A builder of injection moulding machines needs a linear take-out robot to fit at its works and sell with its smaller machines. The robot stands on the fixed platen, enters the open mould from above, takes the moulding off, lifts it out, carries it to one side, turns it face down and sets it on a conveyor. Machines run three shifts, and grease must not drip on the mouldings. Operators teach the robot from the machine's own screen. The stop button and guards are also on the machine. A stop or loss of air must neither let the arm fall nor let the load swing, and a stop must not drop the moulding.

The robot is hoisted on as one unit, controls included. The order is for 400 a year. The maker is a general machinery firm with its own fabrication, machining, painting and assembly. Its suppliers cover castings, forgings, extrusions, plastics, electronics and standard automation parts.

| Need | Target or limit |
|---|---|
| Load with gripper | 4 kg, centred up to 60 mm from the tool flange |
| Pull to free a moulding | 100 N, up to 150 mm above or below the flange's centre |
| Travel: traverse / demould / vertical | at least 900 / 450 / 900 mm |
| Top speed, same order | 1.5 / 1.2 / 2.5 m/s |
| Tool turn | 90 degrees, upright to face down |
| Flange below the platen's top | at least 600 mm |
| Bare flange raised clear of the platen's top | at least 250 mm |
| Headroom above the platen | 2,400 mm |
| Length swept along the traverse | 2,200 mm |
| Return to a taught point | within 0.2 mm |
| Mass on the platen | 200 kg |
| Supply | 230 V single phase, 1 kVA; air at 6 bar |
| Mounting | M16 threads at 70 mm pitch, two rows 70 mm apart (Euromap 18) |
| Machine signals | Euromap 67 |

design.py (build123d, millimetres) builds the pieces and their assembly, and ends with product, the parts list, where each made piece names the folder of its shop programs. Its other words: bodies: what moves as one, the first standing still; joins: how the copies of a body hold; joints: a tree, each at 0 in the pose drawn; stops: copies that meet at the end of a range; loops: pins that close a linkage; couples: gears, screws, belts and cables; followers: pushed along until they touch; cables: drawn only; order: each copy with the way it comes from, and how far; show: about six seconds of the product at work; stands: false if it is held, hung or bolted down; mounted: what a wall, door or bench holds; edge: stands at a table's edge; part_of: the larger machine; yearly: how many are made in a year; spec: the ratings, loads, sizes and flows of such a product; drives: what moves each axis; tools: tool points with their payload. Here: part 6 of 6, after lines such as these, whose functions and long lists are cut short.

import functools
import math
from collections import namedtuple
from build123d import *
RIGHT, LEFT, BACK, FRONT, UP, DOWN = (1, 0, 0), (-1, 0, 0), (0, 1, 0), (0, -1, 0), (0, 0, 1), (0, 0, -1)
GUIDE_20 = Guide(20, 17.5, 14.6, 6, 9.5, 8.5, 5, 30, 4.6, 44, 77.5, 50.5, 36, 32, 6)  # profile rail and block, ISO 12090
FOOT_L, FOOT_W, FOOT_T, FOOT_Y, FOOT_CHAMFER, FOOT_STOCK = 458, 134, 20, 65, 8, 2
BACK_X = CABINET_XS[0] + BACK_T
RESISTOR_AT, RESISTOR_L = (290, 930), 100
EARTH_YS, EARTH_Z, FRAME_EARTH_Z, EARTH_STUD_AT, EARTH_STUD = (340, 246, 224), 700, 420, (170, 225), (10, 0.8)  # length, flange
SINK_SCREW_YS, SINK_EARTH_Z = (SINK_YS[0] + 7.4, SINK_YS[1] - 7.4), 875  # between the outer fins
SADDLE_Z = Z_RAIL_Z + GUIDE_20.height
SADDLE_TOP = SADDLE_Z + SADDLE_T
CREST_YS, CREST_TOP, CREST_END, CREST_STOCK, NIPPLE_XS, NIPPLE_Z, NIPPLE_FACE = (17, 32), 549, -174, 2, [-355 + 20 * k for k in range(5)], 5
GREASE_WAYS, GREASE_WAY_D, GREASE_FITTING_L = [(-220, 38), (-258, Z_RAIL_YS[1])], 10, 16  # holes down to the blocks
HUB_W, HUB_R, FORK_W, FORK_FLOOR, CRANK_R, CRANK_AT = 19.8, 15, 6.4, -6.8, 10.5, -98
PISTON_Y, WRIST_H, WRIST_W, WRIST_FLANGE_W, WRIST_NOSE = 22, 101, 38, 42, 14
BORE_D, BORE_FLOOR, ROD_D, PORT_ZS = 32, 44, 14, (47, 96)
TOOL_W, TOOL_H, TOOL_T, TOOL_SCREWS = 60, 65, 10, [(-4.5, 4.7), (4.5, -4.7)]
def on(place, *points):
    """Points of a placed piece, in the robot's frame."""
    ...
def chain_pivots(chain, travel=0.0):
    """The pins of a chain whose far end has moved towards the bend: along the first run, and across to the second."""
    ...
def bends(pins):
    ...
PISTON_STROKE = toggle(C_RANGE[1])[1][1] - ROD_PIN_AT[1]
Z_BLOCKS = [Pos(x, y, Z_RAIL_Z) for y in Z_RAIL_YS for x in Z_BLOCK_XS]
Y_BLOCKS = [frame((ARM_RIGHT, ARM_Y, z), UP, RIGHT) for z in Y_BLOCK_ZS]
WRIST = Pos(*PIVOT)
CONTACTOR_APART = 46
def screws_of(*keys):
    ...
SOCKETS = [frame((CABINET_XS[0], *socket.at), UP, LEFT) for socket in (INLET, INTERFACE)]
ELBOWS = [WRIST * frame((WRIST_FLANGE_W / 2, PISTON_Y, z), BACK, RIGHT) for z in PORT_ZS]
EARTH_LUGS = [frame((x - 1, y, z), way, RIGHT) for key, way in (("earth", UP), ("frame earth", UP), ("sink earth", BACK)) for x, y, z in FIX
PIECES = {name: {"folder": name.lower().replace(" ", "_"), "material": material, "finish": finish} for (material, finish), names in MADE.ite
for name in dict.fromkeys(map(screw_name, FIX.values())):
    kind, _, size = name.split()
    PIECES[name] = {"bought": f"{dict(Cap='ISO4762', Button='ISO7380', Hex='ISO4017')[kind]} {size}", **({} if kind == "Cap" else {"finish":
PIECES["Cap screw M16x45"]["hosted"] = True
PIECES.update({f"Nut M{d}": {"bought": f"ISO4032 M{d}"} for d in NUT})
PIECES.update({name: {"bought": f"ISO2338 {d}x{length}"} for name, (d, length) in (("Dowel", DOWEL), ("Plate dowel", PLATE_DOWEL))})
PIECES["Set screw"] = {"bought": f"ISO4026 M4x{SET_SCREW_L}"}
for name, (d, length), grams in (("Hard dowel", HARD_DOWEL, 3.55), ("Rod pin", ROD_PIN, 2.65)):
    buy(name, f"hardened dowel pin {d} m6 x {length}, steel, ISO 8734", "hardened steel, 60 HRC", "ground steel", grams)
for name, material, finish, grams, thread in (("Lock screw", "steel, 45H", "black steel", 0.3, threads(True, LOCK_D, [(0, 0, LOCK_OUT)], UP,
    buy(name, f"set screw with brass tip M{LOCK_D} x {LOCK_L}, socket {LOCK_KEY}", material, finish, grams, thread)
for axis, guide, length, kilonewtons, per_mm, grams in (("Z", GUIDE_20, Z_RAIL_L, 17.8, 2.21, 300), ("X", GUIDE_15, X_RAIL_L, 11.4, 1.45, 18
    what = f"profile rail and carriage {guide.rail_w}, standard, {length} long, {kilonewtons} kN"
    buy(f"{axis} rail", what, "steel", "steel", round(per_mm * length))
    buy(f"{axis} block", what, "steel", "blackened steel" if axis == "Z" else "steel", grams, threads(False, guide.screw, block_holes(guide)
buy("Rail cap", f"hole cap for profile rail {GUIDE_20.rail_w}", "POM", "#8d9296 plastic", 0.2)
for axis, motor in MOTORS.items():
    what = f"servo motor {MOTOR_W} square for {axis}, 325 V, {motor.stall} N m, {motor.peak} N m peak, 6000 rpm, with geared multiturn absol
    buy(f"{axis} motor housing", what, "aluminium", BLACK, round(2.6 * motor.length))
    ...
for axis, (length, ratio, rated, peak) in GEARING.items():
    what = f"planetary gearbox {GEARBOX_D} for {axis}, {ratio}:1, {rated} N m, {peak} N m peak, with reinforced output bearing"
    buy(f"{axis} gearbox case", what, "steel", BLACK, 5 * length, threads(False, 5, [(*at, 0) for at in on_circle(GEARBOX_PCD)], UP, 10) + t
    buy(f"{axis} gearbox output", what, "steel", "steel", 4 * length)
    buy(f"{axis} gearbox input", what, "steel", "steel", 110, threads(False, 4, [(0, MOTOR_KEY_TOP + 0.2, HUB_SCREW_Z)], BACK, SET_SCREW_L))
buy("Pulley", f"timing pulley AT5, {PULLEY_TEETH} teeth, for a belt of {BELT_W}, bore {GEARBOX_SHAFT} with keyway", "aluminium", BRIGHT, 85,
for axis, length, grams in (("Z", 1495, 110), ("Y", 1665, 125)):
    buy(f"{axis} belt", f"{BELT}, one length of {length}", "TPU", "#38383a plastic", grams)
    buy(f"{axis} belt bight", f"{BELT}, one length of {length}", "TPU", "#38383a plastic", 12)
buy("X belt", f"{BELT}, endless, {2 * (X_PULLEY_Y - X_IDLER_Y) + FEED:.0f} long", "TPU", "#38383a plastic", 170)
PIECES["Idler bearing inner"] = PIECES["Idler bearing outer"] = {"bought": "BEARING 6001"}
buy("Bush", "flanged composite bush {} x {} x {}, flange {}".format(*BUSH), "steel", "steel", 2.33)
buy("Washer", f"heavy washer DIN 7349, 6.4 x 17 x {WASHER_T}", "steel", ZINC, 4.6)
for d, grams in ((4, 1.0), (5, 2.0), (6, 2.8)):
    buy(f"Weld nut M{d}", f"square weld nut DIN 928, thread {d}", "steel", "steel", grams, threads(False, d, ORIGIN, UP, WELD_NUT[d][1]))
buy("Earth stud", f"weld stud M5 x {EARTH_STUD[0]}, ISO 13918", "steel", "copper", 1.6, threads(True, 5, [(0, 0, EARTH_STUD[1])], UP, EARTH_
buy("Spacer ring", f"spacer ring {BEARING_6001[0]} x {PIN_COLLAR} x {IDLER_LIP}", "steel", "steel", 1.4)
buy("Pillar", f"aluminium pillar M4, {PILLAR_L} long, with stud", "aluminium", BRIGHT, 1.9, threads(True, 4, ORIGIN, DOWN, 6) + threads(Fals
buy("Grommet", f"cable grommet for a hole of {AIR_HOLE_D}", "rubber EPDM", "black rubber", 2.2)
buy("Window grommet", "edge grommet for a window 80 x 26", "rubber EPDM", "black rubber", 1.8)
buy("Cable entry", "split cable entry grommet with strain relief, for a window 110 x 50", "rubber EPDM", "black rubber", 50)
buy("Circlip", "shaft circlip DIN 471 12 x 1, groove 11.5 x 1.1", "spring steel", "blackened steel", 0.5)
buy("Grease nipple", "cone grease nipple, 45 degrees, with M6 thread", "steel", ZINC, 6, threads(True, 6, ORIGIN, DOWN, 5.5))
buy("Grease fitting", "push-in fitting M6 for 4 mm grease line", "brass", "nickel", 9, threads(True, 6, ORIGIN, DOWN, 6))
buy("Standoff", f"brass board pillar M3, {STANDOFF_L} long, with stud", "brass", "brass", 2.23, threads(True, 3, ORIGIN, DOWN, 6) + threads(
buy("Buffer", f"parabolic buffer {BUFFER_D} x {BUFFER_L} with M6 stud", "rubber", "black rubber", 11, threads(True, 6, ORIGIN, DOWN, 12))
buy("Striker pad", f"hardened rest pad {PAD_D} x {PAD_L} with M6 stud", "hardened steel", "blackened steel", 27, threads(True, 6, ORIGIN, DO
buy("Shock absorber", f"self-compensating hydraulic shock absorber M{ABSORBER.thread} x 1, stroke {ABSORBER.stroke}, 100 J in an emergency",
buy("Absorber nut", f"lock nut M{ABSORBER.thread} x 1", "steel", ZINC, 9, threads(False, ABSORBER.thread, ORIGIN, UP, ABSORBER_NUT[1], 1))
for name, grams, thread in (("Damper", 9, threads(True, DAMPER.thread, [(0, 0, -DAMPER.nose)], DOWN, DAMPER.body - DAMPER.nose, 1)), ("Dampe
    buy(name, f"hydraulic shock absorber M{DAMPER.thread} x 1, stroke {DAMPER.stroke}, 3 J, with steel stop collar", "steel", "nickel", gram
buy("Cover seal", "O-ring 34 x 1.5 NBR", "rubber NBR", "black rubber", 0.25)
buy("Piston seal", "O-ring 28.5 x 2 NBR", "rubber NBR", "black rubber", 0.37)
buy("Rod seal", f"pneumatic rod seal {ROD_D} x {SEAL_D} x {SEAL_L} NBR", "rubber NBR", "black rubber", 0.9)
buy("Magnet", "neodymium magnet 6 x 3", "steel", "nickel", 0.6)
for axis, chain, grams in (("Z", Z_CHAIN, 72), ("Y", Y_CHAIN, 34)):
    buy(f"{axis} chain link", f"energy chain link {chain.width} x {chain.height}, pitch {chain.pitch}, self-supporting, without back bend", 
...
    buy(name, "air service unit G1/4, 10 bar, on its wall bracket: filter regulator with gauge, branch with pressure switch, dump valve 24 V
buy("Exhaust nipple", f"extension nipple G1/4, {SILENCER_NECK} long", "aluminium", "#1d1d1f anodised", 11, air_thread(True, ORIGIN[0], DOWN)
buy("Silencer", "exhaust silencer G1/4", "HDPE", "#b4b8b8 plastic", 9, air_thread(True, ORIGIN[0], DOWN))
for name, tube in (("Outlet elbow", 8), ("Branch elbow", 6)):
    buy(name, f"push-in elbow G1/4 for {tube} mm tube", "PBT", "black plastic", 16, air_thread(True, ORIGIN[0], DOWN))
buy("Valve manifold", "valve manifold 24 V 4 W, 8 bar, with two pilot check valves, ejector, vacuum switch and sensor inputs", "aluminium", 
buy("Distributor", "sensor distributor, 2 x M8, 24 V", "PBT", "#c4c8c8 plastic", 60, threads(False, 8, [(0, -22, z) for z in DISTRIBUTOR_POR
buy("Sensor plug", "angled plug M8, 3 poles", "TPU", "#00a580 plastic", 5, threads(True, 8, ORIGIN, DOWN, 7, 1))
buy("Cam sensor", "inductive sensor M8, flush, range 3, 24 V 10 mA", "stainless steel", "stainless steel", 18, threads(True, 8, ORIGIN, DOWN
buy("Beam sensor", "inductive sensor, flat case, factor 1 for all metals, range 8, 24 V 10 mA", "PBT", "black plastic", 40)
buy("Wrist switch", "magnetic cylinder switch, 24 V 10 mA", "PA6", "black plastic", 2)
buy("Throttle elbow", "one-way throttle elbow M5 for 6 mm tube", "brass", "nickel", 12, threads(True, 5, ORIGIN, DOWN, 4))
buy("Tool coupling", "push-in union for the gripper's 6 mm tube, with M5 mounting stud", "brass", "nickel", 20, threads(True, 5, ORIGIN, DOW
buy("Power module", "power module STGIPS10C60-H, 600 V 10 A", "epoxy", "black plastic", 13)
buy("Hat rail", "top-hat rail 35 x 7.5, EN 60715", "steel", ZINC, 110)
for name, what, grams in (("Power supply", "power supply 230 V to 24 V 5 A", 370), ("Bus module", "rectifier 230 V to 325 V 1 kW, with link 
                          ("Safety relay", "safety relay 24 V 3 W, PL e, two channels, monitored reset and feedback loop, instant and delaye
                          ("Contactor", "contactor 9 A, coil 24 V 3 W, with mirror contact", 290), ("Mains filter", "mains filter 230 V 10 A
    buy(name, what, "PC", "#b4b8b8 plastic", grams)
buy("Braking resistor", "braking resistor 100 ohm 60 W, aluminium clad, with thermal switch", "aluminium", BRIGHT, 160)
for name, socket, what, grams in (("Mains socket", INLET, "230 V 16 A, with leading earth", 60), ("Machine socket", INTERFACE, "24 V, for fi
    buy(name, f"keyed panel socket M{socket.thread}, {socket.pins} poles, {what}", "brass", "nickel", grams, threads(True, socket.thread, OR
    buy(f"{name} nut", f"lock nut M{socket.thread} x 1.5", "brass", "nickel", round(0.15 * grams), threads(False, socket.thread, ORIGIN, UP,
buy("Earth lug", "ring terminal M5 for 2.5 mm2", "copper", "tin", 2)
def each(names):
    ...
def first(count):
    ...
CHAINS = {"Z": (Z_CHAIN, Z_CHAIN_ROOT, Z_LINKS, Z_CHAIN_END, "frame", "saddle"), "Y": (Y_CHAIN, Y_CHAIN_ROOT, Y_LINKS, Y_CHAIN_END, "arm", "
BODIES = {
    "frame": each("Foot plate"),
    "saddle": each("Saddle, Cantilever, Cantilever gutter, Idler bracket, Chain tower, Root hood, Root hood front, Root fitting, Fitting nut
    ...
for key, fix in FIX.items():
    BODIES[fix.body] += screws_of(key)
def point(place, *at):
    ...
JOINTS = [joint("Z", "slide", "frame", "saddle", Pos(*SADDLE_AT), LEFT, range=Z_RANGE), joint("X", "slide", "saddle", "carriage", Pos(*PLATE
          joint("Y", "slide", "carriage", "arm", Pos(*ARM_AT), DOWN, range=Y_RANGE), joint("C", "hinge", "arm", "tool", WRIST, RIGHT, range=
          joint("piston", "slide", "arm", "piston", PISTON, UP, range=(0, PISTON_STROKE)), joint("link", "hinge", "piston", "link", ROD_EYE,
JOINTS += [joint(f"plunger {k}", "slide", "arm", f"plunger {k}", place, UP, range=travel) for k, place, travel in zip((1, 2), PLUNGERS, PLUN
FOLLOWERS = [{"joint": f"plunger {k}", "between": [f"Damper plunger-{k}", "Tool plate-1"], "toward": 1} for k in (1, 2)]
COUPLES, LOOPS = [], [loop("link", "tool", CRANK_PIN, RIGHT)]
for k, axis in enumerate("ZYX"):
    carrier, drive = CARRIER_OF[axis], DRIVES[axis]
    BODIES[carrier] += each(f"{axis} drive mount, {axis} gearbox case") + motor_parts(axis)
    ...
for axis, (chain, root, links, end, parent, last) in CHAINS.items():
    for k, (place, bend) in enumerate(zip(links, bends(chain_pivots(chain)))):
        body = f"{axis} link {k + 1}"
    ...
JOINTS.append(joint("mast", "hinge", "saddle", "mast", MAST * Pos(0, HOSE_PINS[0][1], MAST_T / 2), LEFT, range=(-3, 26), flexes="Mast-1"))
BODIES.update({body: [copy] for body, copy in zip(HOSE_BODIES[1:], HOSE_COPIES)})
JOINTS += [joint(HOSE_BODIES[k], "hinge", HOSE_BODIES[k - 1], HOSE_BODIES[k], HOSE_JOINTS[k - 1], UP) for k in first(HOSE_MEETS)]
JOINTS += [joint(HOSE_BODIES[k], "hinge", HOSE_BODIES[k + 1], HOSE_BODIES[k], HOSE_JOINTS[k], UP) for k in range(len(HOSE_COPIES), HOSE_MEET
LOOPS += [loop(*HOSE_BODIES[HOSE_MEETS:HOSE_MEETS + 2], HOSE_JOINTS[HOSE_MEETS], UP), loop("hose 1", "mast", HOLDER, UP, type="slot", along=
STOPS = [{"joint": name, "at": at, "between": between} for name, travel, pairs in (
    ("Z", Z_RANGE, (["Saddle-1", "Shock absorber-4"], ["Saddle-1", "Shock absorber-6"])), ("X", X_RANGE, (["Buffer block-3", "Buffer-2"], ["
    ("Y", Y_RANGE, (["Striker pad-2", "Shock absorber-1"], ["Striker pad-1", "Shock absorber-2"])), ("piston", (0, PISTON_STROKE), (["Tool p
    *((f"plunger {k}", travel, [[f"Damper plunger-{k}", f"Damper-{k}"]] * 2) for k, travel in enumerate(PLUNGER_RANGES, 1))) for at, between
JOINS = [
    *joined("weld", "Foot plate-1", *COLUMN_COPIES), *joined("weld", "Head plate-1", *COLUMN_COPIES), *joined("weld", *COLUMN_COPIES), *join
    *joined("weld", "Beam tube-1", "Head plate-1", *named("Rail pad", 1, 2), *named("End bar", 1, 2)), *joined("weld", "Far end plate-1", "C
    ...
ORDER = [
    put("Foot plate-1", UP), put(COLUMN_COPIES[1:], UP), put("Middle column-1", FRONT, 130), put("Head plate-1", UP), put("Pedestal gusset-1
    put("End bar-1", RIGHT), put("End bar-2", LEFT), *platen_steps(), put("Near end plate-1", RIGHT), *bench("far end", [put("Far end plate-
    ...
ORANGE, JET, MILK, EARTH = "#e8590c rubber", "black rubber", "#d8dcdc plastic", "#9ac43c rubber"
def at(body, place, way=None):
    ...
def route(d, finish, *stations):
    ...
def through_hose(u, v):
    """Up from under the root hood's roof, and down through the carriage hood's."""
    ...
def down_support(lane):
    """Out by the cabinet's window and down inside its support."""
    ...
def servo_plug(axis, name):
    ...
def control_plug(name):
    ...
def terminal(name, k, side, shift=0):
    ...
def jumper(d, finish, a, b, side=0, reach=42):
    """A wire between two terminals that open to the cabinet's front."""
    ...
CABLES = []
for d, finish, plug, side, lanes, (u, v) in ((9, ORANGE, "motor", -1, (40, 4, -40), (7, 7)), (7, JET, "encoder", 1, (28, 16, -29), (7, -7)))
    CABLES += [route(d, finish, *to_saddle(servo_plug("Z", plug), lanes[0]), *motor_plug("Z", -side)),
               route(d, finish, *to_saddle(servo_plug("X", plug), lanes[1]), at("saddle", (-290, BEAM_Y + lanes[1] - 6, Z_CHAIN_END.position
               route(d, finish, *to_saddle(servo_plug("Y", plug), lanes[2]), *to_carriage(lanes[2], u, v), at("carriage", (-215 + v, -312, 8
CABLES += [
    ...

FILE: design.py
    *(jumper(6, JET, source, servo_plug(axis, "link in")) for source, axis in zip((control_plug("link"), servo_plug("Y", "link out"), servo_plug("X", "link out")), "YXZ")),
    jumper(4, JET, servo_plug("Y", "brake"), servo_plug("Y", "motor")),  # the brake's pair, which goes on inside the motor cable
]
CRIMPS = [on(lug, (17, 0, 2.5))[0] for lug in EARTH_LUGS]
CABLES += [
    jumper(3, EARTH, on(SOCKETS[0], (6, 0, -14))[0], CRIMPS[0]),
    *(route(3, EARTH, at("frame", CRIMPS[1], UP), at("frame", (100, EARTH_YS[1] - 8, 742), RIGHT), at("frame", (190, (EARTH_YS[1] + end[1]) / 2, 745)), at("frame", (end[0] + 60, end[1], end[2] - 14)), at("frame", end, LEFT))
      for end in (terminal("Mains filter", 4, 1), terminal("Power supply", 3, -1), terminal("Bus module", 8, -1))),
    route(3, EARTH, at("frame", CRIMPS[1], UP), at("frame", (190, 250, 745), RIGHT), at("frame", (215, 256, 820), UP), at("frame", (110, 256, SINK_EARTH_Z), LEFT), at("frame", CRIMPS[4], FRONT)),
    jumper(3, EARTH, terminal("Power supply", 2, 1), terminal("Power supply", 3, -1), reach=85),
    route(3, EARTH, at("frame", CRIMPS[2], UP), at("frame", (120, 228, 740), RIGHT), at("frame", (255, 250, 725), RIGHT), at("frame", (282, 212, 700), FRONT), at("frame", (225, 178, 682), LEFT), at("frame", (130, 185, 680), LEFT),
          at("frame", (112, 207, 679), BACK), at("frame", CRIMPS[5], RIGHT)),
    route(3, EARTH, at("frame", CRIMPS[2], UP), at("frame", (120, 170, 738), FRONT), *down_support(-5), at("frame", CRIMPS[3], DOWN)),
]

for k, x in enumerate(NIPPLE_XS):  # the grease lines
    start = at("saddle", (x, CREST_YS[1] + 6, NIPPLE_Z), BACK)
    if k == len(NIPPLE_XS) - 1:
        port = on(Y_BLOCKS[1], (GUIDE_20.block_l / 2, 0, GUIDE_20.height - 5.5))[0]
        stations = [at("saddle", (x + 25, 85, 580), UP), at("saddle", (-205, 40, 752), UP), *through_hose(0, 0), at("carriage", (-192, -290, 828), BACK), at("carriage", (port[0], port[1] - 22, port[2] + 28), BACK), at("carriage", port, DOWN)]
    else:
        (u, v), side, z = GREASE_WAYS[k < 2], (-1, 1)[k % 2], SADDLE_TOP + 7 + 5 * (k % 2)
        port = on(Z_BLOCKS[2 * (k < 2) + k % 2], (-side * GUIDE_20.block_l / 2, 0, GUIDE_20.height - 5.5))[0]
        over = [at("saddle", (x, 150, z), BACK), at("saddle", (u - 30, v, z), RIGHT)] if k < 2 else [at("saddle", (x + 30, 84 - 6 * (k % 2), z), RIGHT), at("saddle", (u + 2.3 * side, v + 30, z), FRONT)]
        stations = [*over, at("saddle", (u + 2.3 * side, v, SADDLE_TOP - 5), DOWN), at("saddle", (u + 2.3 * side, v, SADDLE_Z + 7), DOWN), at("saddle", (u + (17, 26)[k > 1] * side, (v + port[1]) / 2, port[2] - 2), (side, (port[1] - v) / 25, 0)), at("saddle", port, (side, 0, 0))]
    CABLES.append(route(4, MILK, start, at("saddle", (x, CREST_YS[1] + GREASE_FITTING_L, NIPPLE_Z), BACK), *stations))
for k, (mains, low) in enumerate((("#6b4226 rubber", "#c0281e rubber"), ("#2457a8 rubber", JET)), 1):
    CABLES += [jumper(3, mains, *ends) for ends in (
        (on(SOCKETS[0], (-3, 15 - 10 * k, -14))[0], terminal("Circuit breaker", k, -1), -1), (terminal("Circuit breaker", k, 1), terminal("Mains filter", k, 1), 1),
        (terminal("Mains filter", k, -1), terminal("Contactor", k, -1, CONTACTOR_APART), -2), (terminal("Contactor", k, 1, CONTACTOR_APART), terminal("Contactor", k, 1), 1),
        (terminal("Contactor", k, -1), terminal("Bus module", k + 5, -1), -1), (terminal("Mains filter", k + 2, -1), terminal("Power supply", k, -1), -2),
        (terminal("Bus module", k + 5, 1), (BACK_X + 21, RESISTOR_AT[0] - 36 + 8 * k, RESISTOR_AT[1]), 0))]
    CABLES += [jumper(2.5, low, terminal("Power supply", k, 1), control_plug("supply")), *(jumper(2.5, low, terminal("Contactor", k + 2, 1, shift), control_plug("coils")) for shift in (0, CONTACTOR_APART))]
THERMAL_SWITCH = [(BACK_X + 21, RESISTOR_AT[0] + y, RESISTOR_AT[1]) for y in (-4, 4)]
FEEDBACK = [terminal("Safety relay", 1, -1), *(terminal("Contactor", k, -1, shift) for shift in (CONTACTOR_APART, 0) for k in (4, 3)), terminal("Safety relay", 2, -1)]
CABLES += [jumper(2, "#c0281e rubber", a, b, -1) for a, b in zip(FEEDBACK[::2], FEEDBACK[1::2])]
CABLES += [jumper(2.5, "#c0281e rubber", terminal("Power supply", 3, 1), THERMAL_SWITCH[0], 1), jumper(2.5, "#c0281e rubber", THERMAL_SWITCH[1], terminal("Safety relay", 4, 1)),
           jumper(2.5, JET, terminal("Power supply", 2, 1), terminal("Safety relay", 3, 1), 2)]


# ================================================================ one cycle: into the mould, grip, pull off, out, across, flip, set down, back
def cycle(*moves):
    pose, steps = dict.fromkeys(("Z", "X", "Y", "piston"), 0), []
    for seconds, goal in moves:
        count = max(1, *(math.ceil(abs(goal.get(axis, pose[axis]) - pose[axis]) / (chain.pitch / 2)) for axis, (chain, *_) in CHAINS.items()))
        for k in first(count):
            move = {name: value + (goal.get(name, value) - value) * k / count for name, value in pose.items()}
            for axis in CHAINS.keys() & goal.keys():
                chain = CHAINS[axis][0]
                turns = zip(bends(chain_pivots(chain, move[axis])), bends(chain_pivots(chain)))
                move.update({f"{axis} link {n}": round(now - drawn, 3) for n, (now, drawn) in enumerate(turns, 1) if n not in (1, chain.links - 2)})
            steps.append({"move": move, "seconds": seconds / count, "steady": count > 1})
        pose.update(goal)
    return steps


SHOW = cycle((1.1, {"X": 200, "Y": 552}), (0.4, {"X": 290}), (0.4, {"X": 170}), (0.9, {"Y": 0}), (1.3, {"Z": 784, "X": 290, "piston": PISTON_STROKE}), (0.6, {"Y": 276}), (0.6, {"Y": 0}), (1.3, {"Z": 0, "X": 0, "piston": 0}))
product = {
    "name": "Linear take-out robot for injection moulding machines", "yearly": 400, "pieces": PIECES, "bodies": BODIES, "joins": JOINS, "joints": JOINTS, "stops": STOPS, "loops": LOOPS, "couples": COUPLES, "followers": FOLLOWERS,
    "drives": [{"joint": axis, "by": each(f"{axis} motor stator, {axis} motor rotor"), "rated": rated, "peak": peak, "speed": speed, "brake": axis == "Y"} for axis, rated, peak, speed in (("Z", 340, 1100, 1500), ("X", 175, 700, 1200), ("Y", 215, 850, 2500))]
    + [{"joint": "piston", "by": each("Wrist body, Piston"), "rated": 350, "peak": 390, "speed": 50}],  # the rod side at 6 bar
    "tools": [{"on": "Tool plate-1", "at": point(WRIST, 0, -HUB_R - TOOL_T, 0), "payload_kg": 4}],
    "cables": CABLES, "order": ORDER, "show": SHOW, "stands": False, "mounted": ["Foot plate-1", *screws_of("platen")], "edge": [0, -1, FOOT_W / 2 - FOOT_Y], "part_of": "injection moulding machine",
    "spec": {"grams": 157000, "volts": 230, "watts": 1000, "flows": [{"of": "air", "bar": 6, "in": point(ELBOWS[0], 12, 0, 10), "out": point(WRIST, 0, PISTON_Y + 11, PORT_ZS[0]), "bore": 2}]},
}
